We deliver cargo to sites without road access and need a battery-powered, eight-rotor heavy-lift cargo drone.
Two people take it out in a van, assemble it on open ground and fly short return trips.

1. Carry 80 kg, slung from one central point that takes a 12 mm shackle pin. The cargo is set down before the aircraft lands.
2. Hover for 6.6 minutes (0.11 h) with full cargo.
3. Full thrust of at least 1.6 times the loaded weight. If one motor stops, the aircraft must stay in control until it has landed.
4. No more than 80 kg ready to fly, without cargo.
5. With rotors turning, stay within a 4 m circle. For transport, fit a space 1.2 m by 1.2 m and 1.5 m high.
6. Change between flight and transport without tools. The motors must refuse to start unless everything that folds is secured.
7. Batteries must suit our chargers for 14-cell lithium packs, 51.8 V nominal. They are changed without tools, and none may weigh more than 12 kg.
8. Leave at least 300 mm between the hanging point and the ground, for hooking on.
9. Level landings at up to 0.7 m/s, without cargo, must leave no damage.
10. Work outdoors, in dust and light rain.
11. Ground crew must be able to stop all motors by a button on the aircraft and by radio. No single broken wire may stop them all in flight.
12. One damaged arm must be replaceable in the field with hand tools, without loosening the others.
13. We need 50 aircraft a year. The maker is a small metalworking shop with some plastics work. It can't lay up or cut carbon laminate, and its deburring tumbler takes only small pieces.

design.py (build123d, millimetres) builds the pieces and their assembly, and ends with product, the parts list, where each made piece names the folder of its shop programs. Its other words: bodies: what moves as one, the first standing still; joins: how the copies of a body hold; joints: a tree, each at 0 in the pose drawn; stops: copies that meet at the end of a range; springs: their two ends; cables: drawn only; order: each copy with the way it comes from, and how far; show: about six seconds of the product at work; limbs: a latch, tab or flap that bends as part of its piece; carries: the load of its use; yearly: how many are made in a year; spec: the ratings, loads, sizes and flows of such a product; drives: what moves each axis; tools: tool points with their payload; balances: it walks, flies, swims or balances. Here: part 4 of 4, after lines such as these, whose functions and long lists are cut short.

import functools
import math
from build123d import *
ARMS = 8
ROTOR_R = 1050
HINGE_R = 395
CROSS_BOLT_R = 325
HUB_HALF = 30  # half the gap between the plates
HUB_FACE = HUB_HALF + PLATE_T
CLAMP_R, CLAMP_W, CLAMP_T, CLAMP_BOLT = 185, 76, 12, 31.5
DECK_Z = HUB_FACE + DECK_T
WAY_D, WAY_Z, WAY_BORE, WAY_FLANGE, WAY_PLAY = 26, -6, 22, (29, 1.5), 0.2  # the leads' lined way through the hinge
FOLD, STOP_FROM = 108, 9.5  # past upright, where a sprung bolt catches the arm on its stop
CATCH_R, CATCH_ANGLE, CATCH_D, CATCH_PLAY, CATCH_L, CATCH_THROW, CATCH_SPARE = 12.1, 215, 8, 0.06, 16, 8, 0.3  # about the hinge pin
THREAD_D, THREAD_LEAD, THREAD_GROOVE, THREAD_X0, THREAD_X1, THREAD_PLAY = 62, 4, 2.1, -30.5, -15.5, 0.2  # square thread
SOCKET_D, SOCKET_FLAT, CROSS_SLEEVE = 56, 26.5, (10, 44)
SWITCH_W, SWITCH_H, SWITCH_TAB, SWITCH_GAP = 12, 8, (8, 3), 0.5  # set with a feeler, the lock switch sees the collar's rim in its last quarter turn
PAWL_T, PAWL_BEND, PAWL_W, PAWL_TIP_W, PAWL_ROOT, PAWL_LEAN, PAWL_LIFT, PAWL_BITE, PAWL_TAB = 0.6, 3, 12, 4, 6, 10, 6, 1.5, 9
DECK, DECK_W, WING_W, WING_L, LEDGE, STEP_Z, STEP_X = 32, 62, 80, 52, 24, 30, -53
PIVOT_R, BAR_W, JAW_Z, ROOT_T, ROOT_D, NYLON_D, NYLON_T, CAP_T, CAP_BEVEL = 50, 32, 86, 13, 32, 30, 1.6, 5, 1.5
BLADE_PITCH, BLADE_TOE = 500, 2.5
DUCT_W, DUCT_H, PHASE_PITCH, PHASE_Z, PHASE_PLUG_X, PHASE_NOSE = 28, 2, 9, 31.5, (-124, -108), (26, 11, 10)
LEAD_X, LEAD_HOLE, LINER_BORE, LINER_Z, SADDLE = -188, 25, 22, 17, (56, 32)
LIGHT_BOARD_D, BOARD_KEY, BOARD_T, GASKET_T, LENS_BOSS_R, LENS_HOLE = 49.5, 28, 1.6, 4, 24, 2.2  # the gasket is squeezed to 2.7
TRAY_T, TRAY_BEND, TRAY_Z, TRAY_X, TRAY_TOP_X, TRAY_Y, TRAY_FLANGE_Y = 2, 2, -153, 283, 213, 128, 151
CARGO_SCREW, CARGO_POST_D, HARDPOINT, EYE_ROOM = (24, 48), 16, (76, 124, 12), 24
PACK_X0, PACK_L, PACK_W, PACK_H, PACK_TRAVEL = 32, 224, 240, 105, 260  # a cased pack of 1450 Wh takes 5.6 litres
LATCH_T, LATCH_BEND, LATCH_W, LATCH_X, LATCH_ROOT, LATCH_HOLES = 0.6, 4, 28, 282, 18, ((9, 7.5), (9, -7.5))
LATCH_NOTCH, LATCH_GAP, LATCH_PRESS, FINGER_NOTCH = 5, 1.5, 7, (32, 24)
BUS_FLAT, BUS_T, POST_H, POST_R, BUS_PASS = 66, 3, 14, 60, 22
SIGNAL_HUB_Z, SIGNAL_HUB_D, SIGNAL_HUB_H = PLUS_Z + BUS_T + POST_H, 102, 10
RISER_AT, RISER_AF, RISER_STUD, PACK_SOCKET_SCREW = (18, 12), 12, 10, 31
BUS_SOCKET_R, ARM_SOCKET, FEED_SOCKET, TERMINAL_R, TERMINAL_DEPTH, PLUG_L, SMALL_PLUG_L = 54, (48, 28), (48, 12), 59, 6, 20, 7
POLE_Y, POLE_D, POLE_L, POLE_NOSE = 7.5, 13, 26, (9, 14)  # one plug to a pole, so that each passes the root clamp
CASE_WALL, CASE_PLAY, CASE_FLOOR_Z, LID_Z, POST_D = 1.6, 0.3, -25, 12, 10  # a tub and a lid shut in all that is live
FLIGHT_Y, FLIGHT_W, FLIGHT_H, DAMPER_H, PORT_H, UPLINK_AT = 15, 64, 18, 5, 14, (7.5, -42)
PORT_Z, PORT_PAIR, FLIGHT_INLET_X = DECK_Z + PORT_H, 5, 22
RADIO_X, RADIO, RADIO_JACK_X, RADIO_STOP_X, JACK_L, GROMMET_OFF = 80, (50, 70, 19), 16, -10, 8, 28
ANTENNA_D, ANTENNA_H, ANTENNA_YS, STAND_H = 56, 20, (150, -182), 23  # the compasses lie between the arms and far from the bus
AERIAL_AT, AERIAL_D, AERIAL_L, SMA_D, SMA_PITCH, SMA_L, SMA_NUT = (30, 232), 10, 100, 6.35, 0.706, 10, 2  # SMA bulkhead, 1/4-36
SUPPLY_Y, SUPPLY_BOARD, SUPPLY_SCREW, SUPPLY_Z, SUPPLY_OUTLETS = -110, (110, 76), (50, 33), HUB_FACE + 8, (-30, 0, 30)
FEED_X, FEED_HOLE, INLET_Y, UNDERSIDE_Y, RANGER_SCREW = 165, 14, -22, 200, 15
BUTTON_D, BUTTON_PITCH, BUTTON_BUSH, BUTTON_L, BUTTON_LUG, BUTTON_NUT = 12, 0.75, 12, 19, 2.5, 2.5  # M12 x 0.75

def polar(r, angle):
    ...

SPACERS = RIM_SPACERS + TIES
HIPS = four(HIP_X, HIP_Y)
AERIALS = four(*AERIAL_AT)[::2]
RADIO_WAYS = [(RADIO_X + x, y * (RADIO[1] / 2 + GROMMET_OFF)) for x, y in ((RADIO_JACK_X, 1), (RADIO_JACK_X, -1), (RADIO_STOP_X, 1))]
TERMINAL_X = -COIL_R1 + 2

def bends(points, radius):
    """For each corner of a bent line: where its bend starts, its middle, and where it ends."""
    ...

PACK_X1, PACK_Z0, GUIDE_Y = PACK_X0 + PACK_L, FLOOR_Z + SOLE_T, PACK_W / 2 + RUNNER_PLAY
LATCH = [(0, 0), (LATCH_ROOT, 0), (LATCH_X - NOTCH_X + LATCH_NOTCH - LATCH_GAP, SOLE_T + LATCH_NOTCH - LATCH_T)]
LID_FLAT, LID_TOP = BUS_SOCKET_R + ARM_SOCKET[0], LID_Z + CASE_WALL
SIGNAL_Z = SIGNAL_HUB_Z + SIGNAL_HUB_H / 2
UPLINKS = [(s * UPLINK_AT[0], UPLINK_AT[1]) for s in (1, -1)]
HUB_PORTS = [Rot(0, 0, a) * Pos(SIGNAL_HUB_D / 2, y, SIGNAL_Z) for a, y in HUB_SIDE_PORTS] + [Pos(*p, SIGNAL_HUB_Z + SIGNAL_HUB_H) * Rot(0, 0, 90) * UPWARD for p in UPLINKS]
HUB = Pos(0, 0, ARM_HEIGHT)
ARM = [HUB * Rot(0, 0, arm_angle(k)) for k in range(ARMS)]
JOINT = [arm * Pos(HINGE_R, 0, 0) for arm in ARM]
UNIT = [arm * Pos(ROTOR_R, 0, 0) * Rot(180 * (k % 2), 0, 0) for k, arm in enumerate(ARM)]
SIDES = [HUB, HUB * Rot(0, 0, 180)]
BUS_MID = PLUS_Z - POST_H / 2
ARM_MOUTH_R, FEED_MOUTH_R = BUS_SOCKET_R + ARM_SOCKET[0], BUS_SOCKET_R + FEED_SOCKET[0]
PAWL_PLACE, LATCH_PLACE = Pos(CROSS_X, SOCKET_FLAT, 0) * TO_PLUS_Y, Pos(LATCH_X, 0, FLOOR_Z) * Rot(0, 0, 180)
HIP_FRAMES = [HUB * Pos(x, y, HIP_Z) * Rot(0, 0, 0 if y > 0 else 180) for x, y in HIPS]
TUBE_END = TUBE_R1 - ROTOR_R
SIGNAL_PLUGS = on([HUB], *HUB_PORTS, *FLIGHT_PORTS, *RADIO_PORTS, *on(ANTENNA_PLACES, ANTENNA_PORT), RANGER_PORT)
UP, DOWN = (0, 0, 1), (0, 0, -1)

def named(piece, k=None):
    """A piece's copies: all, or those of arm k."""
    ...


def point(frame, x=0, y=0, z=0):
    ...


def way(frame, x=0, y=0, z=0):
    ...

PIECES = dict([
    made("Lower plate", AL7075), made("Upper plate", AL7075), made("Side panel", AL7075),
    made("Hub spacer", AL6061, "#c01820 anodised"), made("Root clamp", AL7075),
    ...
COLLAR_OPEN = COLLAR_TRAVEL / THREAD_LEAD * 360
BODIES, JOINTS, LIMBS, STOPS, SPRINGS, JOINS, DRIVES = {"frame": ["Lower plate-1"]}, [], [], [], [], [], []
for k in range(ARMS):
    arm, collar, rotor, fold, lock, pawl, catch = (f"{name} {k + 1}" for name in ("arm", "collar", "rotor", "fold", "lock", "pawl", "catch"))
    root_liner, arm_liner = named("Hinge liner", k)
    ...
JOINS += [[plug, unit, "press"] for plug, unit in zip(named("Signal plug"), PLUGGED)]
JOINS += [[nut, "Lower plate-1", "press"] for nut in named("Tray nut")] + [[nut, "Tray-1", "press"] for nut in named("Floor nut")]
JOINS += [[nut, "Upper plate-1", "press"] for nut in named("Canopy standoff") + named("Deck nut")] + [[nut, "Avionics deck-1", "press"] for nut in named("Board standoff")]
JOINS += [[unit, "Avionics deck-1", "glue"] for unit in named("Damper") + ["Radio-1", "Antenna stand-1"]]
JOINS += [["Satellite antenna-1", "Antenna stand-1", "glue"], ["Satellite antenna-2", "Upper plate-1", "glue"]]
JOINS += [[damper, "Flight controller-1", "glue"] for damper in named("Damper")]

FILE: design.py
for i, side in enumerate(SIDES, 1):
    pack, latch = f"pack {i}", f"latch {i}"
    BODIES[pack] = [f"Battery pack-{i}"]
    JOINTS += [{"name": pack, "type": "slide", "on": "frame", "moves": pack, "at": point(side, PACK_X0, z=PACK_Z0), "axis": way(side, x=1), "range": [0, PACK_TRAVEL],
                "comes_out": True, "after": {latch: LATCH_PRESS}, "holds_by": [f"Pack latch-{i}", f"Battery pack-{i}"]}]
    LIMBS += [{"name": latch, "of": f"Pack latch-{i}", "box": [[LATCH_ROOT, -LATCH_W, -1], [LATCH[-1][0] + 1, LATCH_W, LATCH[-1][1] + 2]],
               "at": point(side * LATCH_PLACE, LATCH_ROOT), "axis": way(side, y=-1), "range": [0, LATCH_PRESS]}]
    STOPS += [{"joint": pack, "at": 0, "between": [f"Battery pack-{i}", f"Pack socket-{i}"]}]
    JOINS += [[f"Brace-{i}", f"Leg-{i}", "weld"],  # TIG, all round both ends
              [f"Current sensor-{i}", f"Pack socket-{i}", "glue"], [f"Feed plug-{i}", f"Feed socket-{i}", "press"]]


def put(names, source=None, travel=40):
    step = {"put": named(names) if isinstance(names, str) else names}
    return step | {"from": list(source), "travel": travel} if source else step


def arm_groups(k):
    """An arm is built on the bench: its bell, which is balanced, its motor, its controller, then the whole."""
    n = lambda *pieces: [c for piece in pieces for c in named(piece, k)]
    out, inward, over, under = way(JOINT[k], x=1), way(JOINT[k], x=-1), way(UNIT[k], z=1), way(UNIT[k], z=-1)
    left, right, unit_left, unit_right = way(JOINT[k], y=1), way(JOINT[k], y=-1), way(UNIT[k], y=1), way(UNIT[k], y=-1)
    root_liner, arm_liner = n("Hinge liner")
    lower, upper = (list(rings) for rings in zip(n("Bearing outer ring"), n("Bearing inner ring")))
    bell, motor, controller, nut, arm = (f"{group} {k + 1}" for group in ("bell", "motor", "controller", "union nut", "folding arm"))
    return [
        {"group": bell, "steps": [put(n("Rotor bell")), put(n("Motor shaft"), over, 50), put(n("Rotor ring"), under), put(n("Bell cover"), over), put(n("Cover screw"), over)]},
        {"group": motor, "steps": [put(n("Motor base")), put(upper, under), put(n("Snap ring"), under), put(n("Bearing sleeve", "Inner sleeve"), under),
                                   put(n("Preload spring"), under), put(lower, under), put(n("Stator core", "Stator winding"), over),
                                   put([f"@{bell}"], over, 50), put(n("Shaft washer"), under), put(n("Shaft screw"), under)]},
        {"group": controller, "steps": [put(n("Controller housing")), put(n("Controller board"), under)]},
        {"group": nut, "steps": [put(n("Collar")), put(n("Collar seal"), out, 20)]},
        {"group": arm, "steps": [
            put(n("Root half")), put(n("Arm dowel"), DOWN), put([root_liner], inward, 110), put(n("Stub"), inward, 80), put(n("Cross sleeve"), inward, 170), put(n("Collar pawl"), left),
            put(n("Cross bolt"), left, 75), put(n("Lock switch"), right), put(n("Cross nut"), right), put(n("Arm half"), out), put([arm_liner], out, 110), put(n("Hinge pin"), left, 50),
            put(n("Hinge catch"), left), put(n("Catch spring"), right), put(n("Catch button"), right, 45),
            put([f"@{nut}"], out, 150) | {"lead": THREAD_LEAD, "at": point(JOINT[k])}, put(n("Clamp ring"), out), put(n("Arm tube"), out, 85),
            put(n("Ring locating screw", "Ring screw"), left), put(n("Motor mount"), out, 125), put(n("Mount locating screw", "Keel screw"), unit_left),
            # Both ends of the arm are still open. The leads are drawn in with bare crimped contacts, power and signal from the stub and light from the tip,
            # and up through the saddle; there they snap into the harness plug. The light lead is plugged into its board before the board goes in.
            put(n("Saddle"), over), put(n("Controller plate"), over), put(n("Ear screw"), over), put(n("Harness plug"), over),
            put(n("Light board"), out), put(n("Lens gasket"), out), put(n("Lens"), out), put(n("Lens screw")[:1], unit_left), put(n("Lens screw")[1:], unit_right),
            put([f"@{motor}"], over), put(n("Phase plug"), over), put(n("Motor screw"), under), put([f"@{controller}"], over), put(n("Housing screw"), over)]},
        {"group": f"clamp {k + 1}", "steps": [put(n("Root clamp")), put(n("Clamp dowel"), DOWN)]}]


def leg_group(i):
    """The sockets go onto the welded leg before they go onto the hub."""
    hips = [j for j, (x, _) in enumerate(HIPS) if (x < 0) == i]
    sign = (-1) ** i
    return {"group": f"leg {i + 1}", "steps": [
        put([f"Leg-{i + 1}"]), {"put": [f"Brace-{i + 1}"], "path": [[sign * 22, 0, -60], [sign * -80, 0, -30]]}, put([f"Leg socket-{j + 1}" for j in hips], (-sign, 0, 0), 90),
        *[put([f"{piece}-{j + 1}"], way(HIP_FRAMES[j], y=s), 48) for j in hips for piece, s in (("Leg bolt", 1), ("Leg nut", -1))]]}


def propeller_group(k):
    """Built on the bench, cap down, so that washers and blades thread onto the shoulder screws; these are then run into the hub in turn, and the whole is balanced."""
    over, under, washers, pair = way(UNIT[k], z=1), way(UNIT[k], z=-1), named("Blade washer", k), named("Blade", k)[::(-1) ** k]
    stack = (named("Blade spring", k), washers[2:], pair[:1], pair[1:], washers[:2], named("Propeller hub", k))
    return {"group": f"propeller {k + 1}", "steps": [put(named("Propeller cap", k)), put(named("Blade screw", k), over), *[put(names, under, 45) for names in stack]]}


def plug_steps(indices):
    return [put([f"Signal plug-{i + 1}"], way(SIGNAL_PLUGS[i], x=1), 6) for i in indices]


def pole_step(k):
    """An arm's power plugs go in through the hatch, over the bus lid and down in front of their socket."""
    out = Vector(way(ARM[k], x=1))
    return {"put": named("Plus plug", k) + named("Minus plug", k), "path": [list(out * 16), [0, 0, 28.5], list(out * -24), [0, 0, 60]]}


def halves(piece, first):
    names = named(piece)
    return names[:len(names) // 2] if first else names[len(names) // 2:]


TERMINAL_SCREWS, SPACER_SCREWS = named("Terminal screw"), named("Spacer screw")
ORDER = [
    *[group for k in range(ARMS) for group in (*arm_groups(k), propeller_group(k))], leg_group(0), leg_group(1),
    {"group": "top", "steps": [put("Upper plate"), put(named("Canopy standoff") + named("Deck nut"), DOWN), put("Grommet", UP)]},
    {"group": "deck", "steps": [put("Avionics deck"), put("Board standoff", DOWN), put(named("Deck grommet") + named("Damper") + named("Antenna stand"), UP),
                                put(["Flight controller-1", "Radio-1", "Satellite antenna-1", "Supply board-1"], UP), put("Board screw", UP)]},
    {"group": "bus", "steps": [put(["Bus plate-1"]), put(named("Arm socket") + named("Feed socket"), UP), put(TERMINAL_SCREWS[:-2], DOWN)]},
    {"group": "tray", "steps": [put("Tray"), put("Floor nut", DOWN), put(named("Pack runner") + named("Pack latch"), UP, 130), put("Floor screw", UP)]},
    {"group": "cargo point", "steps": [put("Hardpoint"), put("Cargo eye", DOWN), put("Eye nut", UP)]},
    put("Lower plate"), put("Tray nut", UP), put("Cargo post", DOWN), put("Cargo post screw", UP), put("Hub spacer", UP), put(SPACER_SCREWS[:len(SPACERS)], DOWN),
    put([f"@clamp {k + 1}" for k in range(ARMS)], UP), put("Clamp screw", DOWN),
    put(["@leg 1"], DOWN), put(["@leg 2"], DOWN), put("Socket washer", UP), put("Socket screw", UP),
    put("Rangefinder", DOWN), put("Rangefinder screw", UP), put(named("Arming button") + named("Aerial"), DOWN), put(named("Button nut") + named("Aerial nut"), UP),
    *plug_steps([len(SIGNAL_PLUGS) - 1]),
    put(named("Pack socket") + named("Socket insert"), DOWN, 125), put("Pack socket screw", UP), put(named("Minus riser") + named("Plus riser"), UP),
    put("Current sensor", UP), put("Bus tub", UP), put("Riser sleeve", UP), put(["@bus"], UP, 50), put(halves("Riser screw", True), UP), put("Bus post", UP), put(["Bus plate-2"], UP),
    put(halves("Riser screw", False) + TERMINAL_SCREWS[-2:], UP), put("Bus lid", UP, 50), put("Signal hub", UP), put("Bus screw", DOWN, 65), put("Bus nut", UP),
    *[put([f"Feed plug-{i}"], way(side, x=1), 15) for i, side in enumerate(SIDES, 1)],
    put("Side panel", UP, 70), put(["@top"], UP), put(SPACER_SCREWS[len(SPACERS):], UP),
    # What follows is also the way of a repair: an arm slides out alone, and its plugs and fuse lie under the hatch.
    *[put([f"@folding arm {k + 1}"], way(ARM[k], x=1), 190) for k in range(ARMS)],
    put(halves("Root screw", True), DOWN), put(halves("Root screw", False), UP), put("Clamp bolt", UP, 50),
    put("Arm fuse", UP), put("Fuse screw", UP), put("Fuse cap", UP),
    *map(pole_step, range(ARMS)), *plug_steps(range(len(HUB_PORTS))),
    {"put": ["@tray"], "path": [[0, 0, -125], [700, 0, 0]]}, put("Tray screw", DOWN), put(["@cargo point"], DOWN), put("Hardpoint screw", DOWN),
    put(["@deck"], UP), put("Deck screw", UP), put(["Satellite antenna-2"], UP), *plug_steps(range(len(HUB_PORTS), len(SIGNAL_PLUGS) - 1)),
    *[step for k in range(ARMS) for step in (put([f"@propeller {k + 1}"], way(UNIT[k], z=1)), put(named("Propeller screw", k), way(UNIT[k], z=1), 45))],
    put("Canopy", UP, 130), put("Canopy screw", UP),
    *[put([f"Battery pack-{i}"], way(side, x=1), PACK_TRAVEL + 10) for i, side in enumerate(SIDES, 1)],
]


def lead(d, finish, frame, path, radius=None, bodies=None):
    """A cable along straights between the points of a path, with a round bend at each corner."""
    points, through = [Vector(p) for p in path], []
    stations = [(points[0], points[1] - points[0])]
    for (start, _, end), a, b, c in zip(bends(points, radius or 4 * d), points, points[1:], points[2:]):
        stations += [(start, b - a), (end, c - b)]
    for p, heading in stations + [(points[-1], points[-1] - points[-2])]:
        through.append([bodies(p) if bodies else "frame", point(frame, *p), way(frame, *heading)])
    return {"d": d, "finish": f"{finish} rubber", "through": through}


POWER_D, SIGNAL_D, PAIR_Y, SIGNAL_Y = 6.5, 3.5, 3.6, 9  # 8 AWG silicone lead; three twisted pairs
TWIST_R, TWIST_LEAD, TWISTS = 150, 70, 2  # the pair is twisted where it passes the compasses
HINGE_DROP, SLEEVE_DROP, WAVE, WAVE_PITCH = 3, 9, 22, 45
LIGHT_SLACK = [(-150 + 24 * i, 19 * (-1) ** i * (0 < i < 7), 0) for i in range(8)]  # lets the light board be plugged in outside the tube
HUB_PORT_R = SIGNAL_HUB_D / 2 + SMALL_PLUG_L


def twisted(k, sign):
    """One lead of an arm's pair, from its plug to the end of the twist."""
    through = [["frame", point(ARM[k], ARM_MOUTH_R + POLE_L, sign * POLE_Y, BUS_MID), way(ARM[k], x=1)]]
    for quarter in range(4 * TWISTS + 1):
        (y, z), turning = polar(sign * PAIR_Y, 90 * quarter), 2 * math.pi * (0 < quarter < 4 * TWISTS)
        through.append(["frame", point(ARM[k], TWIST_R + quarter * TWIST_LEAD / 4, y, BUS_MID + z), way(ARM[k], TWIST_LEAD, -z * turning, y * turning)])
    return through


def arm_cables(k):
    arm, flip = f"arm {k + 1}", (-1) ** k
    across_hinge = lambda p: arm if p.X > HINGE_R else "frame"
    rise, top = ROTOR_R + LEAD_X, flip * STEP_Z
    slack = [(470 + WAVE_PITCH * i, -(WAVE if i else WAVE - 3) * flip * (-1) ** i) for i in range(8)]  # waves in the tube, which give up the 50 mm that folding takes

    def run(y, z):
        """Under the cross bolt's sleeve, through the hinge at a height, and up into the harness plug."""
        places = [(315, -SLEEVE_DROP), (345, -SLEEVE_DROP), (372, z), (425, z), *slack, (slack[-1][0] + 37, -9 * flip), (rise, -9 * flip), (rise, top)]
        return [(x, y, height) for x, height in places]

    power = [lead(POWER_D, colour, ARM[k], run(sign * PAIR_Y, -HINGE_DROP), 22, across_hinge) for colour, sign in (("red", 1), ("black", -1))]
    for cable, sign in zip(power, (1, -1)):
        cable["through"][:0] = twisted(k, sign)
    from_hub = [(HUB_PORT_R, PORT_PAIR, SIGNAL_Z), (108, PORT_PAIR, SIGNAL_Z), (162, SIGNAL_Y, BUS_MID), (290, SIGNAL_Y, BUS_MID)]
    bed_y, past_clamp = -SOCKET_FLAT - SWITCH_TAB[1] / 2, -CLAMP_W / 2 - 5
    lock = lead(2.5, "grey", ARM[k], [(HUB_PORT_R, -PORT_PAIR, SIGNAL_Z), (108, -PORT_PAIR, SIGNAL_Z), (165, past_clamp, 0), (205, past_clamp, 0), (240, bed_y, 0),
                                      (CROSS_BOLT_R - SWITCH_TAB[0], bed_y, 0)], 22)
    signal = lead(SIGNAL_D, "grey", ARM[k], from_hub + run(SIGNAL_Y, WAY_Z), 22, across_hinge)
    light = lead(3, "white", UNIT[k], [(LEAD_X + 7, 0, STEP_Z), (LEAD_X + 7, 0, 0), *LIGHT_SLACK, (TUBE_END - 6, 0, 0)], bodies=lambda p: arm)
    phases = [lead(POWER_D, "black", UNIT[k], [(PHASE_PLUG_X[1], y, PHASE_Z), (TERMINAL_X, y, PHASE_Z)], bodies=lambda p: arm) for y in (-PHASE_PITCH, 0, PHASE_PITCH)]
    return [*power, signal, lock, light, *phases]

def hub_cables():
    reach, plugged = FLIGHT_W / 2 + SMALL_PLUG_L, ANTENNA_D / 2 + SMALL_PLUG_L
    front, outlet_y, inlet_y, board_z = FLIGHT_Y - reach, SUPPLY_Y + SUPPLY_BOARD[1] / 2 - 6, SUPPLY_Y + INLET_Y, SUPPLY_Z + BOARD_T + 3
    radio_y, sensor_x, lug_z = RADIO[1] / 2 + SMALL_PLUG_L, RISER_AT[0] + BUS_PASS / 2, BUTTON_L - HUB_FACE
    over_lid, under_plate, under_floor, rear_z, front_z = LID_TOP + 4, HUB_HALF - 3.5, CASE_FLOOR_Z - 2.5, DECK_Z + STAND_H + PORT_H, HUB_FACE + PORT_H
    (rear_y, front_y), (stop_x, stop_y) = ANTENNA_YS, RADIO_WAYS[2]
    data = lambda *path, frame=HUB: lead(3, "grey", frame, path, 11)
    feed = lambda s: [(s * x, y, z) for x, y, z in ((FEED_MOUTH_R + PLUG_L, 0, BUS_MID), (FEED_X, 0, BUS_MID), (FEED_X, 0, 48), (140, -45, 47), (95, inlet_y, board_z),
                                                    (SUPPLY_BOARD[0] / 2 - 6, inlet_y, board_z))]
    coax = lambda s, hole, aerial: [(hole[0], s * (RADIO[1] / 2 + JACK_L), PORT_Z), (*hole, PORT_Z), (*hole, under_plate), (20, s * 155, under_plate), (*aerial, under_plate),
                                    (*aerial, SMA_L - HUB_FACE)]

    def stop_loop(s):
        """From the hub to one contact of the button, and on to one of the radio's relays."""
        x = s * BUTTON_LUG
        return [data((x, UNDERSIDE_Y + BUTTON_LUG, lug_z), (x, UNDERSIDE_Y + BUTTON_LUG, SIGNAL_Z), (s * PORT_PAIR, 110, SIGNAL_Z), (s * PORT_PAIR, HUB_PORT_R, SIGNAL_Z)),
                data((x, UNDERSIDE_Y - BUTTON_LUG, lug_z), (x, UNDERSIDE_Y - BUTTON_LUG, 13), (12 + x, 140, 13), (20 + x, 100 + x, over_lid), (stop_x + 2 * s, stop_y + s, over_lid),
                     (stop_x + 2 * s, stop_y + s, PORT_Z), (stop_x + s * PORT_PAIR, radio_y, PORT_Z))]

    return [
        *[lead(4, "red", HUB, feed(s), 13) for s in (1, -1)],
        *[lead(3, "black", HUB, coax(*way_out), 11) for way_out in zip((1, -1), RADIO_WAYS, AERIALS)],
        *[data((x, outlet_y, board_z), (x, outlet_y + 14, board_z), (s * FLIGHT_INLET_X, front - 24, PORT_Z), (s * FLIGHT_INLET_X, front, PORT_Z)) for x, s in zip(SUPPLY_OUTLETS, (-1, 1))],
        data((SUPPLY_OUTLETS[2], outlet_y, board_z), (SUPPLY_OUTLETS[2], outlet_y + 16, board_z), (RADIO_X, -radio_y - 16, PORT_Z), (RADIO_X, -radio_y, PORT_Z)),
        *[data((x, y, SIGNAL_HUB_Z + SIGNAL_HUB_H + SMALL_PLUG_L), (x, y, PORT_Z), (x, front, PORT_Z)) for x, y in UPLINKS],
        data((reach, FLIGHT_Y, PORT_Z), (RADIO_X - RADIO[0] / 2 - SMALL_PLUG_L, FLIGHT_Y, PORT_Z)),
        data((-reach, FLIGHT_Y, PORT_Z), (-70, FLIGHT_Y, PORT_Z), (-70, inlet_y, PORT_Z + 2), (-70, front_y, front_z), (-plugged, front_y, front_z)),
        data((0, FLIGHT_Y + reach, PORT_Z), (0, 70, PORT_Z), (0, 100, rear_z), (0, rear_y - plugged, rear_z)),
        data((0, -UNDERSIDE_Y, SMALL_PLUG_L - HUB_FACE), (0, -UNDERSIDE_Y, -8), (0, -115, SIGNAL_Z), (0, -HUB_PORT_R, SIGNAL_Z)),
        *stop_loop(1), *stop_loop(-1),
        *[data((sensor_x, RISER_AT[1], under_floor), (60, RISER_AT[1], under_floor), (85, 0, under_floor), (110, 0, under_floor), (138, 12, under_floor), (138, 12, SIGNAL_Z),
               (90, 0, SIGNAL_Z), (HUB_PORT_R, 0, SIGNAL_Z), frame=side) for side in SIDES],
    ]


def pose(**values):
    """The same value for a kind of joint on every arm."""
    return {f"{kind} {k + 1}{side}": value for kind, value in values.items() for k in range(ARMS) for side in ("ab" if kind == "blade" else [""])}


product = {
    "name": "Heavy-lift cargo octocopter",
    "yearly": 50,
    "balances": True,
    "pieces": PIECES,
    "bodies": BODIES,
    "joins": JOINS,
    "joints": JOINTS,
    "limbs": LIMBS,
    "stops": STOPS,
    "springs": SPRINGS,
    "drives": DRIVES,
    "tools": [{"on": "Cargo eye-1", "at": point(HUB, z=TRAY_Z - HARDPOINT[2] - 41), "payload_kg": 80}],
    "carries": [{"on": ["Cargo eye-1"], "newtons": 800}],
    # Rail 51.8 V (58.8 V full), 450 A in loaded hover and 1250 A peak: two packs with their own fuses, anti-spark sockets, copper risers, two bus plates in a closed case.
    #   Each motor: a fuse of 125 A, two plugs, 8 AWG leads (56 A, 156 A peak) and the harness plug to its controller board; the phase plug and three 8 AWG leads
    #   (89 A, 126 A with one motor out, 158 A peak) to the stator. No brakes, no encoders.
    #   Supply board: two fused feed plugs with a 2-core lead each, 0.7 A at most; each converter has its own fuse and surge diode.
    # Rail 5 V A from the left feed and rail 5 V B from the right one, 3 A each: the flight controller's two inlets, and through its two uplinks the signal hub's.
    #   Either carries all alone (2.7 A): flight controller, antennas, hub, current sensors, rangefinder and lock switches, each on a lead of its own.
    # Rail 12 V, 1.25 A, from the right feed: the radio and its fan; a coax to each aerial. Rails 12 V, 0.1 A, from each controller: its tip light.
    #   On the supply board each voltage has its own series of plug: JST VH for the feeds, XH for 5 V and PH for 12 V. In the radio's plug 12 V lies on poles that no other port uses.
    # Command: no wire is common to two arms. Each arm's lead has three pairs, isolated at the controller: a CAN segment of its own, terminated at both ends,
    #   a throttle pulse, and an enable current. CAN comes by the first uplink and the hub's transceivers; the eight pulses come by the second one and pass the hub
    #   on bare tracks. A controller follows its pulse, takes CAN when that fails, and stops when both are gone. A crushed lead costs that one motor.
    # Stop: a controller's gate drivers work only while its enable current flows. Loops A and B, one on each 5 V rail, feed the eight currents through diodes and a limiter each.
    #   Each loop has its own plugs and leads, through one break contact of the latching button and one of the radio's latching relays. Button or radio opens both,
    #   and so cuts all drives, past the flight controller. One open or shorted loop stops nothing: the flight controller reads both, warns, and won't arm again.
    #   Before it arms it must have seen both loops open and close. Pulling the packs isolates.
    # Locks: the flight controller arms only while all eight lock switches see their collars home; a broken lead reads as unlocked. In flight they only warn.
    "cables": [*[cable for k in range(ARMS) for cable in arm_cables(k)], *hub_cables()],
    "order": ORDER,
    "show": [
        {"move": pose(blade=90 + BLADE_TOE), "seconds": 0.8},
        {"light": True, "seconds": 0.3},
        {"move": pose(rotor=1440), "seconds": 2.4, "steady": True},
        {"move": pose(blade=0), "seconds": 0.7},
        {"move": pose(pawl=PAWL_LIFT), "seconds": 0.2},
        {"move": pose(lock=COLLAR_OPEN), "seconds": 0.6},
        {"move": pose(pawl=0, fold=FOLD), "seconds": 0.8},
        {"move": pose(catch=CATCH_THROW), "seconds": 0.2},
    ],
    "spec": {"grams": 61400, "volts": 51.8, "watts": 21900, "run_hours": 0.11,
             "loads": [{"on": "Propeller hub-1", "newtons": 340, "way": list(UP), "at": point(UNIT[0], z=JAW_Z)}]},
}
